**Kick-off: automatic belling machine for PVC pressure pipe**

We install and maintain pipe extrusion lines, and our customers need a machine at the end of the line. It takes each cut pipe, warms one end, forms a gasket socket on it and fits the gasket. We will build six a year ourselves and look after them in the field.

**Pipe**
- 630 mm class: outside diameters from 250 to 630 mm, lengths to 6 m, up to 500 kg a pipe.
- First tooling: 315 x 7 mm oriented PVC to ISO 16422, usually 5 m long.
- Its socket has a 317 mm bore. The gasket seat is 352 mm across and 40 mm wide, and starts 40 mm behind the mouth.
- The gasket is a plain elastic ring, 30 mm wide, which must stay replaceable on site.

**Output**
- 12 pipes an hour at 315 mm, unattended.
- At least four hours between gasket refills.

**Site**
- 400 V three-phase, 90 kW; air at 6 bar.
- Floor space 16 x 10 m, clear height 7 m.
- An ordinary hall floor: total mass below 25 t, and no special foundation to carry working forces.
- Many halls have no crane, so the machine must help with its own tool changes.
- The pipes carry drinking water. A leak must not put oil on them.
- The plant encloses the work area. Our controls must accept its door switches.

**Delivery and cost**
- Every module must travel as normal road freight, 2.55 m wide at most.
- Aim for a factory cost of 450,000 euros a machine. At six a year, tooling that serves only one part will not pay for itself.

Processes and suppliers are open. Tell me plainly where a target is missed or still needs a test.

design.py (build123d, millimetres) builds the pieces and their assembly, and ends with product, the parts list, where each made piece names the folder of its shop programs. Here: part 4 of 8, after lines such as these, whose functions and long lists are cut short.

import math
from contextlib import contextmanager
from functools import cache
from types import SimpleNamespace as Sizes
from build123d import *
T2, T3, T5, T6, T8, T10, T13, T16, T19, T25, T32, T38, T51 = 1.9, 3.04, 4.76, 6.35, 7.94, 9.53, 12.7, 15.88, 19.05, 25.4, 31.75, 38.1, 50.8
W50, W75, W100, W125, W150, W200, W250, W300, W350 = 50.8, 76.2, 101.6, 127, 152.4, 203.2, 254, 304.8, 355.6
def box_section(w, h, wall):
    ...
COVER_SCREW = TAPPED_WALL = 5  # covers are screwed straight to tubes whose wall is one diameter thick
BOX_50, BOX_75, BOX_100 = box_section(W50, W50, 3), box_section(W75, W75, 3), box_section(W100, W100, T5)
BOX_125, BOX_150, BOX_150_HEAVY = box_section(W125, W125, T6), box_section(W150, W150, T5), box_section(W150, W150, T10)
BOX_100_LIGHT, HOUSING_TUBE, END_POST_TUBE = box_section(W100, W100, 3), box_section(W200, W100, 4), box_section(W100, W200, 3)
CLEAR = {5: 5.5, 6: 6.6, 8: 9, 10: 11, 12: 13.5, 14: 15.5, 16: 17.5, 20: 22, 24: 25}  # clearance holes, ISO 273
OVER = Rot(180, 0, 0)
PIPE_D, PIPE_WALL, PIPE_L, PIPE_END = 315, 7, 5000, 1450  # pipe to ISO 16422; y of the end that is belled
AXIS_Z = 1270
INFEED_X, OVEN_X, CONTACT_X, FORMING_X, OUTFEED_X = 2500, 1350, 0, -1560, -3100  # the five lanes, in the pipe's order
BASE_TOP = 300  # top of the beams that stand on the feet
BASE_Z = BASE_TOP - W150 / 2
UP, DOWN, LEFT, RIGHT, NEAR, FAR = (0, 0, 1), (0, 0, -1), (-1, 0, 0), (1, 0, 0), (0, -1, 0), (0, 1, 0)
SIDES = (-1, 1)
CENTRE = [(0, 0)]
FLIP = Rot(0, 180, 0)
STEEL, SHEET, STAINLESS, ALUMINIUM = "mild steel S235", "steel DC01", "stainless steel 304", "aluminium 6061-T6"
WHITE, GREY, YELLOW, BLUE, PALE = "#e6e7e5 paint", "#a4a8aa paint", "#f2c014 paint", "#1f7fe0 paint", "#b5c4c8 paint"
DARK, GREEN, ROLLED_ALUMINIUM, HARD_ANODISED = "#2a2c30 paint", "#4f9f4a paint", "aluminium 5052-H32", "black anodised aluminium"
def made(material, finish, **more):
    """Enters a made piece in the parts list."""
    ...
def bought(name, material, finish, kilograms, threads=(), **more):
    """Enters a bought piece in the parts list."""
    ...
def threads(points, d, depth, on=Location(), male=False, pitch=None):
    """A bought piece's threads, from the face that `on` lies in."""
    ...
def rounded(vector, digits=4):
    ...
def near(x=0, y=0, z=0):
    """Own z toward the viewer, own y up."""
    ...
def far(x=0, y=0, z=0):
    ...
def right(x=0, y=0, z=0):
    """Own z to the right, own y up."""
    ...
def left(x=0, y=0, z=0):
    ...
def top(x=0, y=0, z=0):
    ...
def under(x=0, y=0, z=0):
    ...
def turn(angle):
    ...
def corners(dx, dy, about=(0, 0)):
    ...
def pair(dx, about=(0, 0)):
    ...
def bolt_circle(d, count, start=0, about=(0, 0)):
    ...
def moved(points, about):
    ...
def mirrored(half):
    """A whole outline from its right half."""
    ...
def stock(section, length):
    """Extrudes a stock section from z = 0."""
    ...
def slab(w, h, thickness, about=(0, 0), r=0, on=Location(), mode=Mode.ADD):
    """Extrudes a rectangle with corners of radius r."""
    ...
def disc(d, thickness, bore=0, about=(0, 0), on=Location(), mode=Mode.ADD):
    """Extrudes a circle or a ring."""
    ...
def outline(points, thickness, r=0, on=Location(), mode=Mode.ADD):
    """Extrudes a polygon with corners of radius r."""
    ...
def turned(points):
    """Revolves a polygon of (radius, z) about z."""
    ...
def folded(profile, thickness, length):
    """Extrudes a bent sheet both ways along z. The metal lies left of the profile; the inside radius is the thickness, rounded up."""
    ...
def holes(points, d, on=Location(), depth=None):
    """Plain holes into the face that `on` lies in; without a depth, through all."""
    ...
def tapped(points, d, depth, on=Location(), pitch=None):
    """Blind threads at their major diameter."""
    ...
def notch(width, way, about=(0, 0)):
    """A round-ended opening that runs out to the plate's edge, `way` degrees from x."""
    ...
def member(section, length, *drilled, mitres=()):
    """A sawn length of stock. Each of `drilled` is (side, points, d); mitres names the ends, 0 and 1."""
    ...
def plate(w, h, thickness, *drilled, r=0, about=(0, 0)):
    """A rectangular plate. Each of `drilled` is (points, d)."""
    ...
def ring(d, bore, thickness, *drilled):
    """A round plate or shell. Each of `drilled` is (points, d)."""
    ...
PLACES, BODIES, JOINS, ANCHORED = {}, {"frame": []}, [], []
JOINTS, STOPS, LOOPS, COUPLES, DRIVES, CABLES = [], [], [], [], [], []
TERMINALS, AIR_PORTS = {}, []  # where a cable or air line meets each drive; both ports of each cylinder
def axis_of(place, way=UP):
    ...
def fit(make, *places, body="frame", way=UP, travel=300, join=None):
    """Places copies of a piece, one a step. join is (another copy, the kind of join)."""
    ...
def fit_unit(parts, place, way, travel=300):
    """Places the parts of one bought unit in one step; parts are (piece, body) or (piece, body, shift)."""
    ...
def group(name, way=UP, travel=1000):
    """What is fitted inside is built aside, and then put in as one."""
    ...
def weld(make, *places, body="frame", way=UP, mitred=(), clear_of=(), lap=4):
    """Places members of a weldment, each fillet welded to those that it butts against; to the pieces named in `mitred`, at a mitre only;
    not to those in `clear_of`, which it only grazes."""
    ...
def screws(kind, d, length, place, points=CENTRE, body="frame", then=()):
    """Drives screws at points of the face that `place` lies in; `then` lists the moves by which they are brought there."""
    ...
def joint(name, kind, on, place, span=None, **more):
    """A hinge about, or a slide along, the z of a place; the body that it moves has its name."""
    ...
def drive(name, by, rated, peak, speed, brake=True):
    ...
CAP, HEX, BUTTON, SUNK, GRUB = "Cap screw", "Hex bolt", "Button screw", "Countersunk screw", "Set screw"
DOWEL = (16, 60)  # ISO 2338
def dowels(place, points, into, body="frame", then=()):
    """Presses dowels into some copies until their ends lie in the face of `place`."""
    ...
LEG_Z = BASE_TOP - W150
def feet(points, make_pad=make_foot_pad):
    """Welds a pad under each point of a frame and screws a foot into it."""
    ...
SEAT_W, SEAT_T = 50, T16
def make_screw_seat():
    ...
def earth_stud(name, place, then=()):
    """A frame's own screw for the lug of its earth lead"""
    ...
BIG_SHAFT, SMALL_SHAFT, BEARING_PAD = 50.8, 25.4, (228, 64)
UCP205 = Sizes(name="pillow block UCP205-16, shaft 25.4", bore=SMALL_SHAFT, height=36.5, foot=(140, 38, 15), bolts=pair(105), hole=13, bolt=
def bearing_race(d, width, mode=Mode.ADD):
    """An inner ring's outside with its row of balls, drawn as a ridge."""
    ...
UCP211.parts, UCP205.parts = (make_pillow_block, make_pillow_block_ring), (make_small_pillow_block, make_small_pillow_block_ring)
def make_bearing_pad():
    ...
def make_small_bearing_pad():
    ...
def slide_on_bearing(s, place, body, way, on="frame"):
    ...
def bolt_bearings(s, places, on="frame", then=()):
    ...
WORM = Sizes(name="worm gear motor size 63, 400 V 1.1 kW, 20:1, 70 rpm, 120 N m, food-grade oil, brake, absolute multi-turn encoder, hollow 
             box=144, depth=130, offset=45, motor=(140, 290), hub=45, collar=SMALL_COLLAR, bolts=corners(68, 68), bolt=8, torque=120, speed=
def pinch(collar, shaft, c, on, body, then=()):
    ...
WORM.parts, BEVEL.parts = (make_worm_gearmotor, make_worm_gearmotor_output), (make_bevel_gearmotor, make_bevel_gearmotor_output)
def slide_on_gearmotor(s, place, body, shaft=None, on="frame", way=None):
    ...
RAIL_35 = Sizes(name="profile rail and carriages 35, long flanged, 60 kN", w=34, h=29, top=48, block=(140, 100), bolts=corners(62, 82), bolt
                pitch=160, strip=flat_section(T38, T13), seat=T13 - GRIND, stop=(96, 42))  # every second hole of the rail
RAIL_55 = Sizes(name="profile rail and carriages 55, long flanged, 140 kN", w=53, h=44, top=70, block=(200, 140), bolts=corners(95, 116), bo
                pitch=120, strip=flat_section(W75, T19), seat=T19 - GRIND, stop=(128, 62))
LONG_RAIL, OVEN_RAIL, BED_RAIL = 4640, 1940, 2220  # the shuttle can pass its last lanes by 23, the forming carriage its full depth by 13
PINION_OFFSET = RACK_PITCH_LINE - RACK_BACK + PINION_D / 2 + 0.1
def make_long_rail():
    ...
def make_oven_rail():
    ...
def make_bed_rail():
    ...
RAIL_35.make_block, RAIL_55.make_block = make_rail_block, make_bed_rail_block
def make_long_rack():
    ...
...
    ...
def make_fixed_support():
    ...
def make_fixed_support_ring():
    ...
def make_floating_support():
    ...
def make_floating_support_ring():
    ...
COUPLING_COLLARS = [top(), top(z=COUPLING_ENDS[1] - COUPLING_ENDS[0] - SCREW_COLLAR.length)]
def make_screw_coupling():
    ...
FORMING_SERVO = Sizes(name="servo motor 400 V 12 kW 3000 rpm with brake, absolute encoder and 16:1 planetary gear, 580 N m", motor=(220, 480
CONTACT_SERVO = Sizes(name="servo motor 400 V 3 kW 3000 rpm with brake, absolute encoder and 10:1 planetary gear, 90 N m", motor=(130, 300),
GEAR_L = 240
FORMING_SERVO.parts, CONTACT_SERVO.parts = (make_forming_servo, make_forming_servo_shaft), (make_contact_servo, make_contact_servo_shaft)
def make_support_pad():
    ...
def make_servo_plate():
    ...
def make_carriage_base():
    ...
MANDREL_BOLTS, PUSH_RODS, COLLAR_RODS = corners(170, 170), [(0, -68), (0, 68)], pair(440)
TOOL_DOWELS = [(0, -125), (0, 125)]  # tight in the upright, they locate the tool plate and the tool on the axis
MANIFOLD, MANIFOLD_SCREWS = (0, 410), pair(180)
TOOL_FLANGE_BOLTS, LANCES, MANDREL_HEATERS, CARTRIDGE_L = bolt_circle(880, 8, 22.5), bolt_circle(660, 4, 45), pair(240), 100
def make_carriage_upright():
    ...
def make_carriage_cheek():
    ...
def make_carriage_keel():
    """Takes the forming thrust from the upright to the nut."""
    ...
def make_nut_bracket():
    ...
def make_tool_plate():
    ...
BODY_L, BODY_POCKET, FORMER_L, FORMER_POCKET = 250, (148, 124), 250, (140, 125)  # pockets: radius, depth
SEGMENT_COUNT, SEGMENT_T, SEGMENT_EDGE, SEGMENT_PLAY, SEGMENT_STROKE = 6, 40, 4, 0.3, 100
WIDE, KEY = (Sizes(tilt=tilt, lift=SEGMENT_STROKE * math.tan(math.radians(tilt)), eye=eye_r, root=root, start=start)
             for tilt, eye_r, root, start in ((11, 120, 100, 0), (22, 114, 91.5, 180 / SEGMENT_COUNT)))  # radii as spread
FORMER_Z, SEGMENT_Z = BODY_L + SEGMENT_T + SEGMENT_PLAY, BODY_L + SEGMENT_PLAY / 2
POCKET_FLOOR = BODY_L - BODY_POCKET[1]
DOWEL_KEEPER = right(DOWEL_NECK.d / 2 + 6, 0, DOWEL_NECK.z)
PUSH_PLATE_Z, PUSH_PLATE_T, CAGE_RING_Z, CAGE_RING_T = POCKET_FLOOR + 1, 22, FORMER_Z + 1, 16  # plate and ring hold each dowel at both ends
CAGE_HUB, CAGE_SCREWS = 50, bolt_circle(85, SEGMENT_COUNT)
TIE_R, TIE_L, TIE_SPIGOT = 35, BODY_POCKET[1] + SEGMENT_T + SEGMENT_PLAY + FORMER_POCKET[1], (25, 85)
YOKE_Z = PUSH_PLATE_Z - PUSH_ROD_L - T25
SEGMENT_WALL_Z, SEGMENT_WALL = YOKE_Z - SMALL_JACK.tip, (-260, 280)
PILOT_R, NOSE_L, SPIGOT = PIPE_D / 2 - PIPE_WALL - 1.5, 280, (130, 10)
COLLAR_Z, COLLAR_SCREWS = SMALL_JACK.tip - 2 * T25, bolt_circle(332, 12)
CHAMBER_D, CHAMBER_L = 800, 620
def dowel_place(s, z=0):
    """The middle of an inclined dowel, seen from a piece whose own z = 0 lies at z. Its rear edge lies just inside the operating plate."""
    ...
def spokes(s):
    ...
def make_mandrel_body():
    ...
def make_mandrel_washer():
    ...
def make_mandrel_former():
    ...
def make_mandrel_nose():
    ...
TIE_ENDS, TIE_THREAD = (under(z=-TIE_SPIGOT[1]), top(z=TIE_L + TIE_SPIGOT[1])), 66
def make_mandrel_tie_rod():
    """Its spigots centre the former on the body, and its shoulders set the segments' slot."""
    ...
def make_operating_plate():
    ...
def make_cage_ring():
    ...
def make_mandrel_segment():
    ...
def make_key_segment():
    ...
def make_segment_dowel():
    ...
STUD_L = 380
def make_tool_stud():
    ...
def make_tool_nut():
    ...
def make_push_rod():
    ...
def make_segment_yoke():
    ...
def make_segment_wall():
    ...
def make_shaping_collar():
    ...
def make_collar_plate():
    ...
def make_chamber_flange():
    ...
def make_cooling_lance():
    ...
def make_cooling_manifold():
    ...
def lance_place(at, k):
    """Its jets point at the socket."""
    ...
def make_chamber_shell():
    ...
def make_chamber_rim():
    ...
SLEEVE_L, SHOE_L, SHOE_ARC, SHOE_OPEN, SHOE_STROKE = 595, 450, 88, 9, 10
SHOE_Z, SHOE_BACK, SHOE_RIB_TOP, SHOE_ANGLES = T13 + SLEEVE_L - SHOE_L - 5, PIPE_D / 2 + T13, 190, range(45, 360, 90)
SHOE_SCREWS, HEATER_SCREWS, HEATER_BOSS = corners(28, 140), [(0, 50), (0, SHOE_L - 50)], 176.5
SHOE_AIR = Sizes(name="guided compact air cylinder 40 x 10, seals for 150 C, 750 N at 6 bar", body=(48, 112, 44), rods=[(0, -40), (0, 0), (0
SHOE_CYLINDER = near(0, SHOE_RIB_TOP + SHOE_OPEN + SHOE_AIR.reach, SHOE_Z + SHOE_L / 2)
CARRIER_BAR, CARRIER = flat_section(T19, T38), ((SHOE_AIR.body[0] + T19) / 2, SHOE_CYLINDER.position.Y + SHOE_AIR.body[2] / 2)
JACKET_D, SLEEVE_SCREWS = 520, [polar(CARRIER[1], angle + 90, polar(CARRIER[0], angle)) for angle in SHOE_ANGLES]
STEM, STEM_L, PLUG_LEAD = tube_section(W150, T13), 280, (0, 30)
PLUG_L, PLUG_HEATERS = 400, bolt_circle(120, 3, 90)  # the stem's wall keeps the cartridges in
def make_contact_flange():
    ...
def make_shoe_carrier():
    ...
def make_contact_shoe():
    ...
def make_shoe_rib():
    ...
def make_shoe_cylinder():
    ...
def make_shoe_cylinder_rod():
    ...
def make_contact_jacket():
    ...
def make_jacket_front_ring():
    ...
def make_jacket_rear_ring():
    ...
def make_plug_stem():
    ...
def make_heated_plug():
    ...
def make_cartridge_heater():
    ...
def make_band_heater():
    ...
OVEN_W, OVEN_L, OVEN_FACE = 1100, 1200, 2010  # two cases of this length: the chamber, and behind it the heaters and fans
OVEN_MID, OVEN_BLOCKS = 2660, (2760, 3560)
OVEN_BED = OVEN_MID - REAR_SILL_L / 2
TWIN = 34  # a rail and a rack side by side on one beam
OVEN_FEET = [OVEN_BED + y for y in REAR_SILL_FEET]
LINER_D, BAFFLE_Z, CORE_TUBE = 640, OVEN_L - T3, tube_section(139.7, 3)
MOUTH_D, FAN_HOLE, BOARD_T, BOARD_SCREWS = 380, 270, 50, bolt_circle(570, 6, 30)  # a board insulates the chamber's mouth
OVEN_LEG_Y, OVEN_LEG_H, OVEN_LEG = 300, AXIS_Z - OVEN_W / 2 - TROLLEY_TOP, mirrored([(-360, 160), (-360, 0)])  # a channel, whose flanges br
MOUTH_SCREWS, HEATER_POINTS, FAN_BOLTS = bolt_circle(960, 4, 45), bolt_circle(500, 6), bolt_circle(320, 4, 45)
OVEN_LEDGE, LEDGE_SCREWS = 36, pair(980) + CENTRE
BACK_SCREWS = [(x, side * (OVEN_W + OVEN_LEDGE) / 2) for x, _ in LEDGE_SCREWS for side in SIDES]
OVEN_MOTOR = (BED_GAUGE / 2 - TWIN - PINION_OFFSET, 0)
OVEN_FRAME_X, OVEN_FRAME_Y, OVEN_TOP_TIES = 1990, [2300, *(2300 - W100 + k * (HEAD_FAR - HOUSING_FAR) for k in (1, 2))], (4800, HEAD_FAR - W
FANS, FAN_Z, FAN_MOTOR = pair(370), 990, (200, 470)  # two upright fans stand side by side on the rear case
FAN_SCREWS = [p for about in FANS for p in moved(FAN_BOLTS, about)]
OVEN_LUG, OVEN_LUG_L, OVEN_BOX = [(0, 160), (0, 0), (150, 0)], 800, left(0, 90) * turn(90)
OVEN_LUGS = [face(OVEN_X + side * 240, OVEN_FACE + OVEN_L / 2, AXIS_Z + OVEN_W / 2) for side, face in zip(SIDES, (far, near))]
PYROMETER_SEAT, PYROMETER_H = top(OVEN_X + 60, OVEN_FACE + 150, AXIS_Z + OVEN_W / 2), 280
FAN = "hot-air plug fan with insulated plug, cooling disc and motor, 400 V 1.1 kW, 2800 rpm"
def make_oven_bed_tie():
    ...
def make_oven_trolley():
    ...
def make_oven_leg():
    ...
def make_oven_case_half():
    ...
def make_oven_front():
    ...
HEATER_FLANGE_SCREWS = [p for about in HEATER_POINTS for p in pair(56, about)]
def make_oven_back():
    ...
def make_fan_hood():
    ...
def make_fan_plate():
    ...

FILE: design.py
@bought("rigid mineral insulating boards, 1000 C, cut to size and stacked", "mineral wool", "tan felt", 55)
def make_fan_case_lining():
    """The air comes back through the core, passes the heaters, rises into both fans, and goes by the top duct and the ring to the baffle."""
    side, length, wall = OVEN_W - 2 * T2 - 0.2, OVEN_L - 0.1, 140
    roof = far(0, side / 2, FAN_Z)
    with BuildPart() as part:
        slab(side, side, length, r=20)
        disc(LINER_D - 60, length - BOARD_T - wall, on=top(z=wall), mode=Mode.SUBTRACT)  # heaters' room
        disc(120, wall, mode=Mode.SUBTRACT)  # return
        disc(LINER_D - 20, wall - BOARD_T, 200, mode=Mode.SUBTRACT)  # ring
        slab(700, 135, length - BOARD_T, (0, 432), 20, mode=Mode.SUBTRACT)  # top duct
        slab(400, 180, wall - BOARD_T, (0, 300), mode=Mode.SUBTRACT)
        holes(FANS, FAN_HOLE, roof, BOARD_T + 10)
        holes(FANS, 150, roof, 440)
        holes(FAN_SCREWS, CLEAR[10], roof, 10)
        holes(HEATER_POINTS, 34, top(z=length), BOARD_T + 1)
        holes(HEATER_FLANGE_SCREWS, 10, top(z=length), 10)
    return part.part


@made(STEEL, YELLOW)
def make_oven_lug():
    """A sling angle, which carries a terminal box."""
    with BuildPart() as part:
        folded(OVEN_LUG, T5, OVEN_LUG_L)
        holes(pair(OVEN_LUG_L - 160), 60, OVEN_BOX, 2 * T5)
        holes(BOX_SCREWS, 6, OVEN_BOX, 2 * T5)
    return part.part


@bought("pyrometer 24 V, 0 to 200 C, in a cooling jacket on a stand", "stainless steel", "chrome", 2.2)
def make_pyrometer():
    """It reads the pipe's end as the oven draws back."""
    with BuildPart() as part:
        slab(110, 50, 6, (-30, 0), 6)
        disc(40, PYROMETER_H, about=(-60, 0))
        head = top(-60, 0, PYROMETER_H) * Rot(135, 0, 0)
        disc(80, 170, on=head * top(z=-50))
        holes(CENTRE, 40, head * top(z=120), 15)
        holes(CENTRE, CLEAR[10], top(z=6), 6)
    return part.part


@bought("rigid mineral insulating board 50, 1000 C, cut to size for the oven's mouth, with steel inserts", "mineral wool", DARK, 2.5, threads(BOARD_SCREWS, COVER_SCREW, 12, under()))
def make_front_oven_board():
    with BuildPart() as part:
        disc(LINER_D - 18, BOARD_T, MOUTH_D)
        holes(BOARD_SCREWS, COVER_SCREW, under(), 12)
    return part.part


@made(STAINLESS, "brushed stainless steel")
def make_oven_ledge():
    return plate(OVEN_W - 40, OVEN_LEDGE, T10, (LEDGE_SCREWS, 8))


@made(STAINLESS, "brushed stainless steel")
def make_oven_mouth():
    return ring(1040, MOUTH_D, T3, (MOUTH_SCREWS + BOARD_SCREWS, CLEAR[COVER_SCREW]))


@made(STAINLESS, "black paint")
def make_oven_liner():  # silicone paint, good to 600 C
    return ring(LINER_D, LINER_D - 2 * T2, OVEN_L)


@made(STAINLESS, "black paint")
def make_oven_baffle():
    return ring(LINER_D - 2 * T2, 120, T3, (HEATER_POINTS, 90))


@made(STAINLESS, "stainless steel")
def make_oven_core():
    with BuildPart() as part:
        stock(CORE_TUBE, BAFFLE_Z - 60)
        holes([(0, 40 + 36 * k) for k in range(10)], 25, near())  # the air returns to the fan along the pipe's bore and through these
    return part.part


@made(STAINLESS, "stainless steel")
def make_oven_core_cap():
    return ring(CORE_TUBE["d"] + 10, 80, T3)


@bought("mineral wool insulation, cut to size", "mineral wool", "tan felt", 60)
def make_oven_wool():
    return plate(OVEN_W - 2 * T2 - 0.2, OVEN_W - 2 * T2 - 0.2, OVEN_L - 5, (CENTRE, LINER_D + 0.2), r=20)


@bought("finned tubular heater 400 V 3 kW, flanged, with thermostat and thermal cut-out", "stainless steel", "stainless steel", 2)
def make_oven_heater():
    with BuildPart() as part:
        disc(30, -1050)
        slab(76, 44, 4, r=10)
        disc(36, 60)
        holes(pair(56), CLEAR[6])
    return part.part


@bought(FAN, "aluminium", "#1c3f8f paint", 16)
def make_oven_fan_motor():
    d, length = FAN_MOTOR
    with BuildPart() as part:
        turned([(0, length), (d / 2 - 25, length), (d / 2, length - 25), (d / 2, length - 110), (d / 2 - 14, length - 110), (d / 2 - 14, 130), (55, 120), (55, 10), (180, 10), (180, 0), (0, 0)])
        with BuildSketch(Plane.XY.offset(150)):  # fins
            with PolarLocations(d / 2 - 10, 20):
                Rectangle(16, 5)
        extrude(amount=length - 260)
        slab(90, 60, 110, (0, d / 2 + 10), 8, top(z=190))  # terminal box
        holes(FAN_BOLTS, CLEAR[8], depth=10)
        disc(FAN_HOLE - 4, -BOARD_T, 26)
        with Locations((0, 0, 50)):
            bearing_race(24.1, 100.2, Mode.SUBTRACT)
    return part.part


@bought(FAN, "stainless steel", "stainless steel", 3)
def make_oven_fan_wheel():
    with BuildPart() as part:
        with Locations((0, 0, 50)):
            bearing_race(24, 100)
        disc(24, -BOARD_T - 40)
        disc(250, -3, on=top(z=-BOARD_T - 40))
        with BuildSketch(Plane.XY.offset(-BOARD_T - 43)):
            with PolarLocations(90, 10):
                Rectangle(66, 2)
        extrude(amount=-90)
    return part.part


@made(STEEL, WHITE)
def make_oven_frame_post():
    return member(BOX_100, HOUSING_LOW - LEG_Z)


@made(STEEL, WHITE)
def make_oven_frame_tie():
    return member(BOX_100_LIGHT, OVEN_FRAME_X - (W100 + HEAD_W) / 2)


def weld_head_frame(x, station):
    sides = [(side, x + side * WALL_X) for side in SIDES]
    weld(make_head_sill, far(x - SILL_X, 0, BASE_Z))
    for y in BED_TIES[:3]:
        weld(make_thrust_tie if (x, y) == (FORMING_X, BED_TIES[2]) else make_sill_tie, right(x - SILL_INNER / 2, y, BASE_Z))
    weld(make_head_sill, far(x + SILL_X, 0, BASE_Z))
    weld(make_rear_sill, *[far(x + side * SILL_X, SILL_SPLICE, BASE_Z) for side in SIDES])
    weld(make_sill_tie, right(x - SILL_INNER / 2, BED_TIES[3], BASE_Z))
    earth_stud(station, far(x + 100, BED_TIES[0] + W150 / 2, BASE_Z), [(0, 0, 300)])
    weld(make_support_pad, *[top(x, y, BASE_TOP) for y in BED_TIES[1:3]])
    weld(make_bearing_pad, far(x, BED_TIES[2] + FIXED_L / 2, BASE_TOP + GROUND_PLATE + BEARING_PAD[1] / 2))  # on edge, as a key that takes the thrust
    weld(make_forming_bed_beam if x == FORMING_X else make_bed_beam, *[far(x + dx, BED_ENDS[0], BED_TOP - W150 / 2) for dx, _ in pair(BED_GAUGE)])
    weld(make_servo_plate, near(x, SERVO_Y, SCREW_Z))
    for seat in bed_seats(x):
        weld_strip(make_bed_strip, RAIL_55, BED_RAIL, seat, make_bed_stop)
    weld(make_sill_girder, *[far(wall, GIRDER_NEAR, BASE_TOP + GIRDER["h"] / 2) for _, wall in sides])
    weld_pedestals(x)
    weld(make_head_post, *[top(wall, y, BASE_TOP + GIRDER["h"]) for _, wall in sides for y in HEAD_POSTS[:2]])
    weld(make_head_end_post, *[top(wall, HEAD_POSTS[2], BASE_TOP) for _, wall in sides])
    for k, z in enumerate(TIERS):
        weld(make_housing_side_tube, *[near(wall, HOUSING_FAR, z) * turn(90 * side) for side, wall in sides], mitred="Housing front")
        if k in (0, 3):
            weld(make_housing_front_tube, right(x - HEAD_W / 2, HEAD_NEAR + W100 / 2, z) * turn(-90), mitred="Housing side")
            weld(make_head_deep_tie, right(x - HEAD_INNER / 2, FLOOR_FAR + W100 / 2, z))
        if k == 0:
            weld(make_housing_floor, top(x, CLAMP_Y, HOUSING_LOW), way=DOWN)
            weld(make_bush_seat, *[top(x, CLAMP_Y, HOUSING_LOW + T32) * Pos(*p) for p in ROD_POINTS])
            weld(make_small_bearing_pad, under(x, HEAD_NEAR + W100 / 2, HOUSING_LOW), way=DOWN)
            weld(make_head_gusset, *[right(wall - T6 / 2, HEAD_POSTS[0] - W200 / 2, HOUSING_LOW) for _, wall in sides], way=NEAR)
    weld(make_head_rear_beam, *[far(wall, HOUSING_FAR, HOUSING_LOW + W100 / 2) for _, wall in sides])
    weld(make_head_rear_post, *[top(wall, HEAD_FAR - W100 / 2, HOUSING_LOW + W100) for _, wall in sides])
    weld(make_head_rear_beam, *[far(wall, HOUSING_FAR, HEAD_TOP - W100 / 2) for _, wall in sides])
    weld(make_head_tie, *[right(x - HEAD_INNER / 2, y, HEAD_TOP - W100 / 2) for y in (HEAD_POSTS[0], HEAD_FAR - W100 / 2)])


def pedestals(x):
    return [top(x, CLAMP_Y) * turn(angle) * top(ROD_X) for angle in (0, 180)]


def weld_pedestals(x):
    weld(make_pedestal_cheek, *[right(x + side * (CHEEK_X + T13 / 2) - T13 / 2, 0, BASE_TOP) for side in SIDES])
    weld(make_pedestal_web, *[near(x, CLAMP_Y + side * (PEDESTAL_GAP + T13) / 2 + T13 / 2, BASE_TOP) for side in SIDES])
    for pedestal in pedestals(x):
        weld(make_pedestal_shelf, pedestal * top(z=PEDESTAL_SHELF))
        weld(make_pedestal_top, pedestal * top(z=PEDESTAL_Z))
        for face in (under(z=PEDESTAL_SHELF), top(z=PEDESTAL_Z + T32)):
            weld(make_bush_seat, *[pedestal * face * Pos(*p) for p in PEDESTAL_RODS], way=axis_of(face))


def bed_seats(x):
    return [top(x + dx, BED_MID, BED_TOP) * turn(90) for dx, _ in pair(BED_GAUGE)]


def fit_bushes(place, points):
    """place is the face that their seats are welded to."""
    way = [(0, 0, 320), (0, 7000, 0)] if axis_of(place)[2] > 0 else [(0, 0, -500)]
    for about in points:
        fit(make_rod_bush, place * Pos(*about, BUSH_SEAT[2]), way=way)
        screws(CAP, 10, 35, place * Pos(*about, BUSH_SEAT[2] + BUSH_FLANGE), BUSH_BOLTS, then=way)


def build_clamp_half(body, at, horns):
    """at is the middle of the split face, with z away from the pipe."""
    ends = [at * turn(angle) * near(y=-RIB_GAP / 2) for angle in (0, 180)]
    with group(body, [(0, 0, -60 if horns else 400), (0, -1200, 0)]):
        weld(make_clamp_rib, ends[0], body=body)
        weld(make_clamp_shelf, *[at * top(x, 0, SHELF_TOP - T25) for x, _ in pair(2 * ROD_X)], body=body, way=FAR)
        weld(make_clamp_cheek, *[at * turn(angle) * right(LUG_X - T13) for angle in (0, 180)], body=body, way=FAR)
        weld(make_clamp_bridge, at * top(z=BRIDGE_TOP - T51), body=body, way=FAR)
        weld(make_clamp_rib, ends[1], body=body, way=FAR)
        for end in ends:
            fit(make_clamp_adapter, end * top(z=T19), body=body, way=axis_of(end))
            screws(HEX, 12, 40, end * FLIP, ADAPTER_SCREWS, body, [axis_of(at, (0, 0, -600))])
        with group(body + " liner", [tuple(axis_of(at, (0, 0, -8))), (0, -700, 0)]):
            shell = weld(make_liner_shell, at * near(y=CLAMP_L / 2), body=body)
            weld(make_clamp_liner, *[at * Rot(0, 90 - angle, 0) * right(-T19 / 2) for angle in LINER_ANGLES], body=body, way=axis_of(at))
            fit(make_grip_lining, at * near(y=CLAMP_L / 2), body=body, way=axis_of(at, DOWN), join=(shell, "glue"))
        for end in ends:
            for angle in LINER_ANGLES:
                screws(CAP, 12, 75, end * top(z=T19) * radial(LINER_SEAT, angle), body=body)
        fit(make_clamp_face_ring, ends[0] * top(z=T19), body=body, way=NEAR)
        screws(HEX, 12, 40, ends[0] * FLIP, FACE_SCREWS, body, [axis_of(at, (0, 0, 600))])
        for side in [at * turn(angle) * right(LUG_X) for angle in (0, 180)] * horns:
            fit(make_horn_shim, side, body=body, way=axis_of(side))
            fit(make_clamp_horn, side * top(z=T2), body=body, way=axis_of(side))
            screws(HEX, 12, 40, side * top(z=T2 + T19), HORN_SCREWS, body)


def build_clamps(x, station):
    upper, lower = station + " upper clamp", station + " lower clamp"
    halves = {upper: top(x, CLAMP_Y, AXIS_Z + UPPER_OPEN), lower: under(x, CLAMP_Y, AXIS_Z - LOWER_OPEN)}
    for pedestal in pedestals(x):
        cylinder = electric_cylinder(SMALL_JACK, pedestal * top(z=PEDESTAL_Z) * turn(90), lower, T32, 55)
        for face in (under(z=PEDESTAL_SHELF), top(z=PEDESTAL_Z + T32)):
            fit_bushes(pedestal * face, PEDESTAL_RODS)
    drive(lower, cylinder, 100000, 140000, 50)
    fit(make_lower_clamp_rod, *[halves[lower] * Pos(*p, SHELF_TOP) for p in ROD_POINTS], body=lower, way=[(0, 0, 800), (0, -1000, 0)])
    for z in (HOUSING_LOW + T32, HEAD_TOP + T10):
        fit_bushes(top(x, CLAMP_Y, z), ROD_POINTS)
    fit(make_rod_lock, top(x, CLAMP_Y, HOUSING_LOW + T32), travel=1000)
    drive(upper, electric_cylinder(BIG_JACK, under(x, CLAMP_Y, HOUSING_LOW + T32 + ROD_LOCK_L), upper, T32 + ROD_LOCK_L, 180), 120000, 140000, 50)
    for body, at in halves.items():
        build_clamp_half(body, at, body == upper)
        if body == upper:
            fit(make_upper_clamp_rod, *[at * Pos(*p, SHELF_TOP) for p in ROD_POINTS], body=body, travel=1400)
            fit(make_rod_cap, *[at * Pos(*p, SHELF_TOP + UPPER_ROD_L) for p in ROD_POINTS], body=body)
            screws(SUNK, 8, 25, at * top(z=SHELF_TOP + UPPER_ROD_L + T10), ROD_POINTS, body)
            screws(HEX, 24, 90, at * under(z=BRIDGE_TOP - T51), body=body, then=[(140, 0, 0), (0, 0, -172), (0, -1000, 0)])
        screws(HEX, 24, 70, at * under(z=SHELF_TOP - T25), ROD_POINTS + pair(2 * ROD_X) * (body == lower), body, [axis_of(at, (0, 0, -200)), (0, -1000, 0)])
        joint(body, "slide", "frame", at * FLIP, (0, SPLIT_GAP + (UPPER_OPEN if body == upper else LOWER_OPEN)))

def build_bed(x, name, face, servo):
    """Rails, ball screw and servo of one tool carriage."""
    spindle, blocks = name + " screw", [face + y - BED_MID for y in CARRIAGE_BLOCKS]
    for seat in bed_seats(x):
        lay_rail(make_bed_rail, RAIL_55, BED_RAIL, seat, name, blocks, [(0, 0, 300), (0, 6000, 0)])
    with group(spindle, [(0, 0, 400), (0, 5000, 0)]):
        screw = fit_unit([(make_ball_screw, spindle), (make_ball_nut, name, top(z=face + NUT_Y - SCREW_ENDS[0]))], far(x, SCREW_ENDS[0], SCREW_Z), UP)
        for y, parts, way in ((BED_TIES[1], (make_floating_support, make_floating_support_ring), NEAR), (BED_TIES[2], (make_fixed_support, make_fixed_support_ring), FAR)):
            JOINS.append([fit_unit(zip(parts, ("frame", spindle)), far(x, y, SCREW_Z), way)[1], screw[0], "press"])
        fit(make_bearing_lock_nut, far(x, LOCK_NUT_Y, SCREW_Z), body=spindle, way=FAR)
        coupling = fit(make_screw_coupling, far(x, COUPLING_ENDS[0], SCREW_Z), body=spindle, way=FAR)
    for y in BED_TIES[1:3]:
        screws(HEX, 20, 50, top(x, y, BASE_TOP + GROUND_PLATE + SUPPORT_FOOT), SUPPORT_BOLTS, then=[(0, 0, 400), (0, 5000, 0)])
    motor = fit_unit(zip(servo.parts, ("frame", spindle)), far(x, SERVO_Y, SCREW_Z), FAR, 2200)
    screws(CAP, 16, 40, near(x, SERVO_Y - T19, SCREW_Z), SERVO_BOLTS, then=[(0, 0, 400)])
    for collar, shaft in zip(COUPLING_COLLARS, (screw[0], motor[1])):
        pinch(coupling, shaft, SCREW_COLLAR, far(x, COUPLING_ENDS[0], SCREW_Z) * collar, spindle)
    joint(name, "slide", "frame", far(x, face, CARRIAGE_Z), rail_range(RAIL_55, BED_RAIL, blocks))
    joint(spindle, "hinge", "frame", far(x, BED_TIES[2], SCREW_Z))
    COUPLES.append({"follows": spindle, "drive": name, "ratio": -360 / SCREW_LEAD, "between": screw, "unit": True})
    drive(name, motor, servo.rated, servo.peak, servo.speed)  # the peak is the drive's current limit
    TERMINALS[spindle] = "frame", far(x, SERVO_Y + GEAR_L + servo.motor[1] + 50, SCREW_Z)


def build_carriage(x, name, face, tooling):
    at = near(x, face, AXIS_Z)
    with group(name, [(0, 0, 260), (0, 4500, 0)]):
        weld(make_carriage_base, top(x, face, CARRIAGE_Z), body=name)
        weld(make_nut_bracket, near(x, face + NUT_Y, SCREW_Z), body=name, way=DOWN)
        upright = weld(make_carriage_upright, at * top(z=-2 * T25), body=name)
        weld(make_carriage_cheek, *[right(x + dx - T13 / 2, face, CARRIAGE_TOP) for dx, _ in pair(CARRIAGE_W - 30 - T13)], body=name)
        if tooling is build_mandrel:
            weld(make_carriage_keel, *[right(x + dx - T13 / 2, face, CARRIAGE_TOP) for dx, _ in pair(256)], body=name)
            weld(make_segment_wall, at * top(z=SEGMENT_WALL_Z), body=name)
        dowels(at * top(z=DOWEL[1] - 2 * T25), TOOL_DOWELS, [upright], name)
        fit(make_tool_plate, at * top(z=-T25), body=name, way=NEAR)
        screws(HEX, 20, 50, at, TOOL_PLATE_BOLTS, name)
        tooling(at, name)
    for seat in bed_seats(x):
        for y, side in zip(CARRIAGE_BLOCKS, SIDES):
            bolt_blocks(RAIL_55, seat, [face + y - BED_MID], GROUND_PLATE, name, [(0, 700 * side, 0), (0, 0, 1400), (0, 5000, 0)])
    screws(CAP, 12, 55, far(x, face + NUT_Y + 25, SCREW_Z), NUT_BOLTS, name, [(0, 85, 0), (0, 0, 300), (0, 3500, 0)])


def build_mandrel(at, carriage):
    on = lambda z: at * top(z=z)
    for x, _ in COLLAR_RODS:
        cylinder = electric_cylinder(SMALL_JACK, at * top(x, 0, -2 * T25), "collar", 2 * T25, 75, carriage)
    joint("collar", "slide", carriage, at, (0, 150))
    drive("collar", cylinder, 100000, 140000, 20)
    joint("segment drive", "slide", carriage, at, (0, SEGMENT_STROKE))
    drive("segment drive", electric_cylinder(SMALL_JACK, on(SEGMENT_WALL_Z), "segment drive", T38, 55, carriage), 50000, 70000, 50)
    fit(make_segment_yoke, on(YOKE_Z + T25) * FLIP, body="segment drive", travel=700)
    screws(HEX, 24, 70, on(YOKE_Z + T25), body="segment drive")
    with group("mandrel", NEAR):
        fit(make_mandrel_body, at, body=carriage)
        fit(make_cartridge_heater, *[at * Pos(*p) for p in MANDREL_HEATERS], body=carriage, way=FAR)
        fit(make_mandrel_tie_rod, on(POCKET_FLOOR), body=carriage, way=NEAR)
        fit(make_mandrel_washer, at * FLIP, body=carriage, way=FAR)
        screws(HEX, 24, 90, at * under(z=-T13), body=carriage)
        with group("segment set", NEAR):
            hub = fit(make_operating_plate, on(PUSH_PLATE_Z), body="segment drive")
            fit(make_push_rod, *[on(YOKE_Z + T25) * Pos(*p) for p in PUSH_RODS], body="segment drive", way=FAR)
            screws(SUNK, 10, 45, on(PUSH_PLATE_Z + PUSH_PLATE_T), PUSH_RODS, "segment drive")
            fit(make_cage_ring, on(CAGE_RING_Z), body="segment drive", way=NEAR)
            screws(CAP, 6, 30, on(CAGE_RING_Z + CAGE_RING_T), CAGE_SCREWS, "segment drive")
            for s, make, kind in ((KEY, make_key_segment, "key segment"), (WIDE, make_mandrel_segment, "segment")):
                for k, spoke in enumerate(at * spoke for spoke in spokes(s)):
                    name, dowel = f"{kind} {k + 1}", spoke * dowel_place(s)
                    slide = spoke * right(s.eye - s.lift, 0, SEGMENT_Z + SEGMENT_T / 2)
                    fit(make, spoke * top(-s.lift, 0, SEGMENT_Z), body=name, way=axis_of(slide))
                    fit(make_segment_dowel, dowel, body="segment drive", way=axis_of(dowel, DOWN), join=(hub, "press"))
                    screws(GRUB, 6, 6, dowel * DOWEL_KEEPER, body="segment drive")
                    joint(name, "slide", carriage, slide, (0, round(s.lift + 0.05, 2)))
                    LOOPS.append({"between": [name, "segment drive"], "at": rounded(slide.position), "axis": axis_of(spoke, FAR), "type": "slot", "along": axis_of(dowel)})
        fit(make_mandrel_former, on(FORMER_Z), body=carriage, way=NEAR)
        fit(make_tool_stud, on(POCKET_FLOOR + TIE_L + TIE_SPIGOT[1] + 4 - TIE_THREAD + STUD_L), body=carriage, way=NEAR)
        fit(make_mandrel_nose, on(FORMER_Z + FORMER_L), body=carriage, way=NEAR)
        fit(make_tool_nut, on(FORMER_Z + FORMER_L + NOSE_L - 100), body=carriage, way=NEAR)
    screws(HEX, 16, 80, on(-2 * T25) * FLIP, MANDREL_BOLTS, carriage, [(0, 0, 700)])
    screws(SUNK, 10, 45, on(YOKE_Z) * FLIP, PUSH_RODS, "segment drive", [(120, 0, 0), (0, 0, 700)])
    with group("collar", NEAR):
        fit(make_collar_plate, on(COLLAR_Z), body="collar")
        fit(make_shaping_collar, on(COLLAR_Z + T38), body="collar", way=NEAR)
        screws(CAP, 6, 60, on(COLLAR_Z) * FLIP, COLLAR_SCREWS, "collar")
    screws(HEX, 24, 70, on(COLLAR_Z + T38), COLLAR_RODS, "collar")
    with group("cooling chamber", NEAR):
        for make, z in ((make_chamber_flange, 0), (make_chamber_shell, T13), (make_chamber_rim, T13 + CHAMBER_L)):
            weld(make, on(z), body=carriage, way=NEAR)
        fit(make_cooling_lance, *[lance_place(at, k) for k in range(len(LANCES))], body=carriage, way=NEAR, travel=700)
    screws(CAP, 12, 30, on(T13), TOOL_FLANGE_BOLTS, carriage)
    fit(make_cooling_manifold, at * under(*MANIFOLD, -2 * T25), body=carriage)
    screws(CAP, 8, 25, at * under(*MANIFOLD, -2 * T25 - 6), MANIFOLD_SCREWS, carriage)


def build_shoe(name, spoke, carriage):
    shoe, cylinder = spoke * top(0, SHOE_OPEN, SHOE_Z), spoke * SHOE_CYLINDER
    with group(name, NEAR):
        weld(make_contact_shoe, shoe, body=name)
        weld(make_shoe_rib, *[shoe * top(z=(SHOE_L - T19) / 2 + z) for _, z in SHOE_SCREWS[:2]], body=name, way=axis_of(spoke, FAR))
        fit(make_band_heater, shoe, body=name, way=axis_of(spoke, FAR))
        screws(CAP, 6, 16, shoe * far(y=HEATER_BOSS), HEATER_SCREWS, name)
        names = fit_unit([(make_shoe_cylinder, carriage), (make_shoe_cylinder_rod, name)], cylinder, axis_of(spoke, FAR))
        screws(CAP, 6, 16, cylinder * under(z=SHOE_AIR.reach - 6), SHOE_SCREWS, name)
    screws(CAP, 6, 60, cylinder * left(-SHOE_AIR.body[0] / 2), SHOE_AIR.screws, carriage, [(0, -900, 0)])
    joint(name, "slide", carriage, cylinder, (0, SHOE_STROKE))
    drive(name, names, SHOE_AIR.pull, SHOE_AIR.push, 50, brake=False)


def build_contact_oven(at, carriage):
    on = lambda z: at * top(z=z)
    with group("contact heater", NEAR):
        weld(make_contact_flange, at, body=carriage)
        weld(make_plug_stem, on(T13), body=carriage, way=NEAR)
        weld(make_shoe_carrier, *[at * turn(angle) * top(*CARRIER, T13) for angle in SHOE_ANGLES], body=carriage, way=NEAR)
        with group("heated plug", NEAR):
            fit(make_heated_plug, on(T13 + STEM_L), body=carriage)
            fit(make_cartridge_heater, *[on(T13 + STEM_L) * Pos(*p) for p in PLUG_HEATERS], body=carriage, way=FAR)
        fit(make_tool_stud, on(T13 + STEM_L + 48), body=carriage, way=FAR, travel=400)
        fit(make_tool_nut, at * FLIP, body=carriage, way=FAR)
        for k, angle in enumerate(SHOE_ANGLES):
            build_shoe(f"shoe {k + 1}", at * turn(angle), carriage)
        with group("contact jacket", NEAR):
            for make, z in ((make_jacket_rear_ring, T13 + 1), (make_contact_jacket, T13 + 1 + T10), (make_jacket_front_ring, T13 + SLEEVE_L)):
                weld(make, on(z), body=carriage, way=NEAR)
        screws(CAP, 8, 25, on(T13 + SLEEVE_L + T10), SLEEVE_SCREWS, carriage)
    screws(CAP, 12, 30, on(T13), TOOL_FLANGE_BOLTS, carriage)


def build_heads():
    for x, station, name, face, servo, tooling in ((FORMING_X, "forming", "forming carriage", FORMING_FACE, FORMING_SERVO, build_mandrel),
                                                   (CONTACT_X, "contact", "contact oven", CONTACT_FACE, CONTACT_SERVO, build_contact_oven)):
        with group(station + " head"):
            with group(station + " frame"):
                weld_head_frame(x, station)
                if x == CONTACT_X:
                    weld_oven_frame()
                else:
                    weld_panel_bracket()
                    weld(make_station_plate, HEAD_STATION, way=FAR)
                weld(make_housing_face, near(x, HEAD_NEAR, (HEAD_TOP + HOUSING_LOW) / 2), way=NEAR, clear_of="Housing side")
                weld(make_housing_roof, top(x, CLAMP_Y, HEAD_TOP))
                weld(make_bush_seat, *[top(x, CLAMP_Y, HEAD_TOP + T10) * Pos(*p) for p in ROD_POINTS])
                feet([(x + side * SILL_X, y) for side in SIDES for y in HEAD_FEET])
            build_clamps(x, station)
            build_bed(x, name, face, servo)
            build_carriage(x, name, face, tooling)
            sensor = under(x, HEAD_NEAR + W100 / 2, HOUSING_LOW - T13)
            fit(make_sensor_bar, sensor, way=NEAR)
            screws(CAP, 10, 25, sensor * top(z=14), UCP205.bolts, then=[(0, -300, 0)])
    stop_station("head", HEAD_STATION)


def weld_oven_frame():
    """The light frame over the hot-air oven, the crane's seat and the hold-down's arm, all on the contact oven's head."""
    z = HOUSING_LOW + W100 / 2
    weld(make_oven_frame_tie, *[right(HEAD_W / 2, y, z) for y in OVEN_FRAME_Y[:2]], way=RIGHT)
    weld(make_head_rear_beam, *[face(OVEN_FRAME_X, OVEN_FRAME_Y[1] + W100 / 2, z) for face in (near, far)])
    weld(make_oven_frame_post, *[top(OVEN_FRAME_X, y, LEG_Z) for y in OVEN_FRAME_Y], way=DOWN)
    weld(make_head_rear_post, *[top(OVEN_FRAME_X, y, HOUSING_LOW + W100) for y in (OVEN_FRAME_Y[1] + W100, OVEN_FRAME_Y[2])])
    weld(make_head_rear_beam, far(OVEN_FRAME_X, OVEN_FRAME_Y[1] + W100 / 2, HEAD_TOP - W100 / 2))
    weld(make_oven_frame_tie, *[right(HEAD_W / 2, y, HEAD_TOP - W100 / 2) for y in OVEN_TOP_TIES])
    weld(make_head_deep_tie, *[right(-HEAD_INNER / 2, CRANE_POST[1] + y, TIERS[3]) for y in (-200, 200)])
    weld(make_crane_flange, under(*CRANE_POST, HEAD_TOP + T25))
    weld(make_feed_arm_flange, FEED_ARM_ROOT * top(z=T19) * OVER, way=RIGHT)
    weld_hold_down_arm()
    feet([(OVEN_FRAME_X, y) for y in OVEN_FRAME_Y])


def build_hot_air_oven():
    name, mid = "hot-air oven", sum(OVEN_BLOCKS) / 2
    seats = [top(OVEN_X + x, OVEN_MID, BASE_TOP) * turn(90) for x in (-BED_GAUGE / 2 - TWIN, BED_GAUGE / 2 + TWIN, BED_GAUGE / 2 - TWIN)]
    blocks, on = [y - OVEN_MID for y in OVEN_BLOCKS], lambda z: far(OVEN_X, OVEN_FACE + z, AXIS_Z)
    roof = top(OVEN_X, OVEN_FACE + OVEN_L + FAN_Z, AXIS_Z + OVEN_W / 2)
    joint(name, "slide", "frame", far(OVEN_X, mid, TROLLEY_Z), rail_range(RAIL_35, OVEN_RAIL, blocks))
    with group("oven bed"):
        weld(make_rear_sill, far(OVEN_X - BED_GAUGE / 2, OVEN_BED, BASE_Z))
        weld(make_oven_bed_tie, *[right(OVEN_X - (BED_GAUGE - W150) / 2, y, BASE_Z) for y in OVEN_FEET])
        weld(make_rear_sill, far(OVEN_X + BED_GAUGE / 2, OVEN_BED, BASE_Z))
        earth_stud("oven", far(OVEN_X - 100, OVEN_FEET[1] + W100 / 2, BASE_Z))
        for seat, stop in zip(seats, (make_rail_stop, make_rail_stop, None)):
            weld_strip(make_oven_strip, RAIL_35, OVEN_RAIL, seat, stop)
        feet([(OVEN_X + x, y) for x, _ in pair(BED_GAUGE) for y in OVEN_FEET])
        for seat in seats[:2]:
            lay_rail(make_oven_rail, RAIL_35, OVEN_RAIL, seat, name, blocks)
        rack = lay_rail(make_oven_rack, RAIL_35, OVEN_RAIL, seats[2])
        with group(name):
            with group("oven box"):
                weld(make_oven_baffle, on(BAFFLE_Z), body=name)
                weld(make_oven_core, on(60), body=name, way=NEAR)
                weld(make_oven_core_cap, on(60 - T3), body=name, way=NEAR)
                weld(make_oven_liner, on(0), body=name, way=NEAR)
                weld(make_oven_front, on(-T5), body=name, way=NEAR)
                weld(make_oven_case_half, on(OVEN_L / 2), on(OVEN_L / 2) * turn(180), body=name, way=FAR)
                weld(make_oven_case_half, on(1.5 * OVEN_L), body=name, way=FAR, clear_of="Oven case half-2")
                weld(make_fan_hood, on(1.5 * OVEN_L) * turn(180), body=name, way=FAR, clear_of="Oven case half-1")
                weld(make_fan_plate, roof, body=name)
                weld(make_oven_lug, *OVEN_LUGS, body=name)
                weld(make_screw_seat, PYROMETER_SEAT, body=name)
                weld(make_oven_ledge, *[on(2 * OVEN_L - T10) * Pos(0, side * (OVEN_W + OVEN_LEDGE) / 2) for side in SIDES], body=name, way=FAR)
                weld(make_oven_leg, *[top(OVEN_X, mid) * turn(angle) * top(0, OVEN_LEG_Y, TROLLEY_TOP + OVEN_LEG_H / 2) for angle in (0, 180)], body=name, way=DOWN)
                weld(make_oven_trolley, top(OVEN_X, mid, TROLLEY_Z), body=name, way=DOWN)
            fit(make_oven_wool, on(4.9), body=name, way=FAR, travel=2500)
            fit(make_fan_case_lining, on(OVEN_L), body=name, way=FAR, travel=1300)
            fit(make_oven_back, on(2 * OVEN_L), body=name, way=FAR)
            screws(CAP, 8, 25, on(2 * OVEN_L + T6), BACK_SCREWS, name)
            with group("oven mouth", NEAR):
                fit(make_oven_mouth, on(-T5) * FLIP, body=name)
                fit(make_front_oven_board, on(-T5), body=name, way=FAR)
                screws(BUTTON, COVER_SCREW, 10, on(-T5 - T3) * FLIP, BOARD_SCREWS, name)
            screws(BUTTON, COVER_SCREW, 10, on(-T5 - T3) * FLIP, MOUTH_SCREWS, name)
            for about in HEATER_POINTS:
                fit(make_oven_heater, on(2 * OVEN_L + T6) * Pos(*about), body=name, way=FAR, travel=1100)
                screws(CAP, 6, 16, on(2 * OVEN_L + T6 + 4), pair(56, about), name)
            for fan, about in zip(("oven fan", "second oven fan"), FANS):
                drive(fan, fit_unit([(make_oven_fan_motor, name), (make_oven_fan_wheel, fan)], roof * top(*about, T8), UP), 3.7, 8, 16800, brake=False)
                screws(CAP, 8, 25, roof * top(*about, T8 + 10), FAN_BOLTS, name)
                joint(fan, "hinge", name, roof * top(*about, 50))
                TERMINALS[fan] = name, roof * Pos(*about) * far(0, FAN_MOTOR[0] / 2 + 40, 250)
            for lug in OVEN_LUGS:
                fit(make_junction_box, lug * OVEN_BOX, body=name)
                screws(CAP, 6, 16, lug * OVEN_BOX * top(z=4), BOX_SCREWS, name, [(0, 0, 300)])
            fit(make_pyrometer, PYROMETER_SEAT * top(z=SEAT_T), body=name)
            screws(CAP, 10, 20, PYROMETER_SEAT * top(z=SEAT_T + 6), body=name)
            rack_drive(name, top(OVEN_X + OVEN_MOTOR[0], mid, TROLLEY_TOP) * turn(90), rack, -1, RIGHT, [(0, 180, 0), (500, 0, 0)])
        for seat in seats[:2]:
            bolt_blocks(RAIL_35, seat, blocks, T19, name)


# ---------------------------------------------------------------- Hold-down, which turns the pipe in the hot-air oven

ARM_TUBE, ARM_ENDS, ARM_Y = box_section(W150, W250, T6), (640, 1472), 40
ARM_LOW = HOUSING_LOW - W250
GANTRY_X, GANTRY_Z = ARM_ENDS[1] + W350 / 2, 1925
END_BOX_LOW, END_BOX_L, END_BOX_Y = GANTRY_Z + W125 / 2 + 2 * T19, 340, -40
END_BOX_BOLTS = corners(230, 230)
HOLD_Y, HOLD_GUIDE = 260, (0, 130)
HOLD_TOP = ARM_LOW - LONG_AIR.reach
WHEEL_D, WHEEL_W, WHEEL_GAUGE, WHEEL_Z = 175, 70, 260, 1730
HOLD_STROKE = WHEEL_Z - AXIS_Z - math.sqrt(((PIPE_D + WHEEL_D) / 2) ** 2 - (WHEEL_GAUGE / 2) ** 2)
HOLD_SOLE = WHEEL_Z + UCP205.height
HOLD_BEARINGS, HOLD_MOTOR_Y, HOLD_SHAFT = (-70, 140), 200, (-250, ROLLER_SHAFT[1] - ROLLER_SHAFT[0] - 250)  # from the cylinder
WHEEL_SCREW = right(SMALL_SHAFT / 2 + 10, 0, WHEEL_W + 10)


@made(STEEL, WHITE)
def make_hold_down_arm():
    return member(ARM_TUBE, ARM_ENDS[1] - ARM_ENDS[0])


@made(STEEL, WHITE)
def make_end_box_side():
    return plate(W350 - 20, END_BOX_L, T10)


@made(STEEL, WHITE)
def make_end_box_front():
    with BuildPart() as part:
        slab(W350 - 2 * T10, END_BOX_L, T10)
        slab(120, 170, T10, (20, -20), 25, mode=Mode.SUBTRACT)
    return part.part


@made(STEEL, WHITE)
def make_end_box_plate():
    return plate(W350, W350, T19, (END_BOX_BOLTS, 16), (CENTRE, 90), r=10)


@made(STEEL, WHITE)
def make_cylinder_bracket():
    return plate(200, 400, T19, (CENTRE, 46), (LONG_AIR.bolts, CLEAR[8]), *linear_seat(HOLD_GUIDE), r=10, about=(0, -15))


@made(STEEL, YELLOW)
def make_hold_down_top():
    return plate(340, 260, T25, (CENTRE, 16), ([HOLD_GUIDE], CLEAR[16]), r=10, about=(0, 60))


@made(STEEL, YELLOW)
def make_hold_down_cheek():
    height = HOLD_TOP - T25 - HOLD_SOLE - T13
    with BuildPart() as part:
        outline(mirrored([(0, 110), (90, 0), (195, 0), (85, 170), (165, height - 70), (165, height)]), T13)
        holes([(0, 240)], 80)
    return part.part


@made(STEEL, YELLOW)
def make_hold_down_sole():
    bolts = [(x + dx, y) for x, _ in pair(WHEEL_GAUGE) for dx, _ in UCP205.bolts for y in HOLD_BEARINGS]
    length = HOLD_MOTOR_Y - T19 + 100
    return plate(420, length, T13, (bolts, 10), about=(0, length / 2 - 100))


@made(STEEL, YELLOW)
def make_spin_motor_plate():
    with BuildPart() as part:
        disc(150, T19)
        notch(30, -90)
        holes(bolt_circle(math.hypot(68, 68), 4)[:3], CLEAR[8])
    return part.part


@bought("polyurethane drive wheel 175 x 70, bore 25.4, with set screw", "polyurethane on aluminium", "#b9ad94 plastic", 2, threads(CENTRE, 10, 10, WHEEL_SCREW))
def make_hold_down_wheel():
    with BuildPart() as part:
        disc(WHEEL_D, WHEEL_W)
        chamfer(part.edges().filter_by(GeomType.CIRCLE), 5)
        disc(100, 8, 50, mode=Mode.SUBTRACT)
        disc(SMALL_SHAFT + 20, WHEEL_W + 20)
        holes(CENTRE, SMALL_SHAFT)
        holes(CENTRE, 10, WHEEL_SCREW, 15)
    return part.part


def weld_hold_down_arm():
    weld(make_hold_down_arm, right(ARM_ENDS[0], ARM_Y, ARM_LOW + W250 / 2), way=RIGHT)
    weld(make_cylinder_bracket, top(OVEN_X, HOLD_Y, ARM_LOW - T19), way=DOWN)
    middle = top(GANTRY_X, END_BOX_Y, END_BOX_LOW + END_BOX_L / 2)
    weld(make_end_box_side, middle * right(-W350 / 2), way=RIGHT)
    weld(make_end_box_front, middle * far(y=15 - W350 / 2), middle * near(y=W350 / 2 - 15), way=RIGHT)
    weld(make_end_box_side, middle * left(W350 / 2), way=RIGHT)
    weld(make_end_box_plate, *[top(GANTRY_X, END_BOX_Y, END_BOX_LOW + z) for z in (-T19, END_BOX_L)], way=RIGHT)

def build_hold_down():
    name, at = "hold-down", top(OVEN_X, HOLD_Y)
    linear_bush(at * top(*HOLD_GUIDE, ARM_LOW))
    air_drive(name, LONG_AIR, flanged_cylinder(LONG_AIR, at * under(z=ARM_LOW) * turn(-90), name), 200)
    with group(name, [(0, 0, -580), (-480, 0, 0), (0, -1200, 0)]):
        weld(make_hold_down_sole, at * top(z=HOLD_SOLE), body=name)
        weld(make_hold_down_cheek, *[at * near(0, y, HOLD_SOLE + T13) for y in (-35, 95)], body=name)
        weld(make_hold_down_top, at * top(z=HOLD_TOP - T25), body=name)
        motor_place = at * far(WHEEL_GAUGE / 2, HOLD_MOTOR_Y, WHEEL_Z)
        weld(make_spin_motor_plate, motor_place * top(z=-T19), body=name, way=FAR)
        fit(make_feed_guide_rod, at * top(*HOLD_GUIDE, HOLD_TOP), body=name)
        screws(CAP, 16, 40, at * under(*HOLD_GUIDE, HOLD_TOP - T25), body=name, then=[(0, 200, 0)])
        for (x, _), wheel in zip(pair(WHEEL_GAUGE), ("idle wheels", "pipe rotation")):
            bearings = [at * face(x, y, WHEEL_Z) * turn(180) for y, face in zip(HOLD_BEARINGS, (far, near))]
            with group(wheel, DOWN):
                shaft = fit(make_roller_shaft, at * far(x, HOLD_SHAFT[0], WHEEL_Z), body=wheel)
                for bearing, way in zip(bearings, (NEAR, FAR)):
                    slide_on_bearing(UCP205, bearing, wheel, way, name)
            bolt_bearings(UCP205, bearings, name)
            if x > 0:
                drive(wheel, slide_on_gearmotor(WORM, motor_place * turn(45), wheel, shaft, name), WORM.torque, 200, WORM.speed)
                screws(CAP, 8, 35, motor_place * under(z=-T19), pair(math.hypot(68, 68)), name, [(0, 0, -200)])
            for y, face in zip(HOLD_SHAFT, (far, near)):
                fit(make_hold_down_wheel, at * face(x, y, WHEEL_Z), body=wheel, way=axis_of(face(), DOWN))
                screws(GRUB, 10, 10, at * face(x, y, WHEEL_Z) * WHEEL_SCREW, body=wheel)
            joint(wheel, "hinge", name, bearings[0])
    joint(name, "slide", "frame", at * under(z=ARM_LOW), (0, LONG_AIR.stroke))


# ---------------------------------------------------------------- Gantry, whose pusher sets the pipe lengthwise

GANTRY_ENDS, GANTRY_RAIL_Y, GANTRY_Y = (-6700, 100), -3100, -4020
GANTRY_SPLICE = sum(GANTRY_ENDS) / 2
STAND_X, STAND_Y = (1330, 1800), -6640
STAND_TOP = GANTRY_Z - W125 / 2 - W75
GANTRY_FACE = GANTRY_X - W125 / 2 - RAIL_35.seat - RAIL_35.top - T19  # the carriage plate's outer face
PUSHER_Y, PUSHER_Z, PUSHER_GUIDE = -3600, 1900, (0, -110)
PUSHER_TOP = PUSHER_Z - LONG_AIR.reach
GANTRY_MOTOR = (330, TWIN + PINION_OFFSET)
TRAY_ENDS = (-5600, -3100)
TOW_ARM = top(GANTRY_FACE + T19 + BEARING_PAD[0] / 2, GANTRY_Y - GANTRY_MOTOR[0], GANTRY_Z + 150)  # it reaches over the beam to the energy chain's last link
CHAIN_RISE, CHAIN_CORNER = 400, 110
VALVE_BOX, JUNCTION_BOX, BOX_SCREWS = (-150, 80), (570, 190), pair(200)
REGULATORS, PHOTOCELL_ARM, FITTING_SCREWS = (335, -62), (0, 20), [(0, -40), (0, 40)]


@made(STEEL, WHITE)
def make_gantry_beam():
    return member(BOX_125, GANTRY_ENDS[1] - GANTRY_SPLICE)


@made(STEEL, WHITE)
def make_gantry_flange():
    return plate(280, 280, T19, (END_BOX_BOLTS, CLEAR[16]), r=10)


@made(STEEL, WHITE)
def make_stand_leg():
    return member(BOX_75, STAND_TOP - T10)


@made(STEEL, WHITE)
def make_chain_tray():
    return plate(TRAY_W, TRAY_ENDS[1] - TRAY_ENDS[0], T5, r=5)


@made(STEEL, WHITE)
def make_gantry_carriage():
    blocks = [p for x, _ in pair(TROLLEY_BLOCKS) for p in moved(RAIL_35.bolts, (x, -TWIN))]
    with BuildPart() as part:
        outline([(-500, -120), (430, -120), (430, 100), (690, 150), (690, 225), (450, 225), (400, 170), (-500, 170)], T19, 15)
        holes(blocks, CLEAR[10])
        holes([GANTRY_MOTOR], 30)
        holes(moved(WORM.bolts, GANTRY_MOTOR), CLEAR[8])
        tapped([p for _, about, points in CARRIAGE_FITTINGS for p in moved(points, about)], 6, 13.5, top(z=T19))
    return part.part


@made(STEEL, WHITE)
def make_pusher_bracket():
    width = GANTRY_FACE - OVEN_X + 60
    return plate(width, 230, T19, (CENTRE, 46), (LONG_AIR.bolts, CLEAR[8]), *linear_seat(PUSHER_GUIDE), about=(width / 2 - 60, -55))


@made(STEEL, "zinc steel")
def make_pusher_head():
    return plate(80, 200, T25, (CENTRE, 16), ([PUSHER_GUIDE], CLEAR[16]), r=8, about=(0, -50))


@made(STEEL, "zinc steel")
def make_pusher_paddle():
    with BuildPart() as part:
        outline(mirrored([(90, -240), (90, -120), (32, -40), (32, 0)]), T13)
    return part.part


def field_box():
    with BuildPart() as part:
        slab(224, 60, 4, r=6)
        slab(176, 110, 90, r=8)
        holes(BOX_SCREWS, CLEAR[6])
    return part.part


@bought("valve box with 5/2 valve, 24 V, IP65", "aluminium", GREY, 2.5)
def make_valve_box():
    return field_box()


@bought("junction box, IP65", "aluminium", GREY, 1.5)
def make_junction_box():
    return field_box()


@bought("twin pressure regulator G1/4 with gauges", "aluminium", "anodised aluminium", 1)
def make_regulator_block():
    with BuildPart() as part:
        slab(160, 100, 4, r=6)
        for about in pair(90):
            slab(60, 96, 50, about, 6)
            disc(44, 68, about=(about[0], 22))  # gauge
            disc(30, 85, about=(about[0], -26))  # knob
        holes(FITTING_SCREWS, CLEAR[6])
    return part.part


@bought("pipe-end photocell 24 V on an adjustable arm", "aluminium", "anodised aluminium", 1.4)
def make_photocell_arm():
    with BuildPart() as part:
        slab(60, 110, 4, r=6)
        slab(44, 320, 24, (0, -210), 3)
        slab(270, 26, 36, (-85, -335), 3)
        slab(40, 44, 44, (-200, -345), 4)
        disc(24, 56, about=(0, -335))  # clamp knob
        holes(FITTING_SCREWS, CLEAR[6])
    return part.part


CARRIAGE_FITTINGS = [(make_valve_box, VALVE_BOX, BOX_SCREWS), (make_junction_box, JUNCTION_BOX, BOX_SCREWS), (make_regulator_block, REGULATORS, FITTING_SCREWS), (make_photocell_arm, PHOTOCELL_ARM, FITTING_SCREWS)]


def anchor(points):
    ANCHORED.extend(weld(make_fence_foot, top(x, y), way=DOWN) for x, y in points)


def build_gantry():
    name, blocks = "gantry", [GANTRY_RAIL_Y - GANTRY_Y + x for x, _ in pair(TROLLEY_BLOCKS)]
    seats = [left(GANTRY_X - W125 / 2, GANTRY_RAIL_Y, GANTRY_Z + side * TWIN) for side in SIDES]
    seats[1] *= rack_shift(GANTRY_MOTOR)
    face, pusher = left(GANTRY_FACE, GANTRY_Y, GANTRY_Z), top(OVEN_X, PUSHER_Y)
    with group("gantry beam", NEAR):
        weld(make_gantry_beam, far(GANTRY_X, GANTRY_SPLICE, GANTRY_Z), near(GANTRY_X, GANTRY_SPLICE, GANTRY_Z))
        weld(make_gantry_flange, top(GANTRY_X, END_BOX_Y, GANTRY_Z + W125 / 2))
        weld(make_chain_tray, top(GANTRY_X + 90, sum(TRAY_ENDS) / 2, GANTRY_Z + W125 / 2))
        weld(make_conveyor_leg, right(sum(STAND_X) / 2 - CONVEYOR_SIDE, STAND_Y, STAND_TOP + W75 / 2), way=DOWN)
        weld(make_stand_leg, *[top(x, STAND_Y, T10) for x in STAND_X], way=DOWN)
        weld(make_conveyor_leg, *[right(sum(STAND_X) / 2 - CONVEYOR_SIDE, STAND_Y + W75, z) for z in (300, 1000)], way=FAR)
        anchor([(x, STAND_Y) for x in STAND_X])
        weld_strip(make_long_strip, RAIL_35, LONG_RAIL, seats[0], make_rail_stop)
        weld_strip(make_long_strip, RAIL_35, LONG_RAIL, seats[1])
    screws(CAP, 16, 40, under(GANTRY_X, END_BOX_Y, GANTRY_Z + W125 / 2), END_BOX_BOLTS)
    rack = lay_rail(make_long_rack, RAIL_35, LONG_RAIL, seats[1])
    lay_rail(make_long_rail, RAIL_35, LONG_RAIL, seats[0], name, blocks)
    with group("gantry carriage", LEFT):
        weld(make_gantry_carriage, face * top(z=-T19), body=name)
        weld(make_pusher_bracket, pusher * top(z=PUSHER_Z - T19), body=name)
        weld(make_bearing_pad, TOW_ARM, body=name, way=RIGHT)
        rack_drive(name, face * top(*GANTRY_MOTOR), rack, -1)
        linear_bush(pusher * top(*PUSHER_GUIDE, PUSHER_Z), name)
        air_drive("pusher", LONG_AIR, flanged_cylinder(LONG_AIR, pusher * under(z=PUSHER_Z), "pusher", name), 300)
        with group("pusher", DOWN):
            weld(make_pusher_head, pusher * top(z=PUSHER_TOP - T25), body="pusher")
            weld(make_pusher_paddle, pusher * near(0, 38, PUSHER_TOP - T25), body="pusher", way=DOWN)
            fit(make_feed_guide_rod, pusher * top(*PUSHER_GUIDE, PUSHER_TOP), body="pusher")
            screws(CAP, 16, 40, pusher * under(*PUSHER_GUIDE, PUSHER_TOP - T25), body="pusher")
    bolt_blocks(RAIL_35, seats[0], blocks, T19, name)
    for make, about, points in CARRIAGE_FITTINGS:
        fit(make, face * top(*about), body=name, way=LEFT)
        screws(CAP, 6, 16, face * top(*about, 4), points, name)
    joint(name, "slide", "frame", near(GANTRY_FACE, GANTRY_Y, GANTRY_Z), rail_range(RAIL_35, LONG_RAIL, blocks))
    joint("pusher", "slide", name, pusher * under(z=PUSHER_Z), (0, LONG_AIR.stroke))
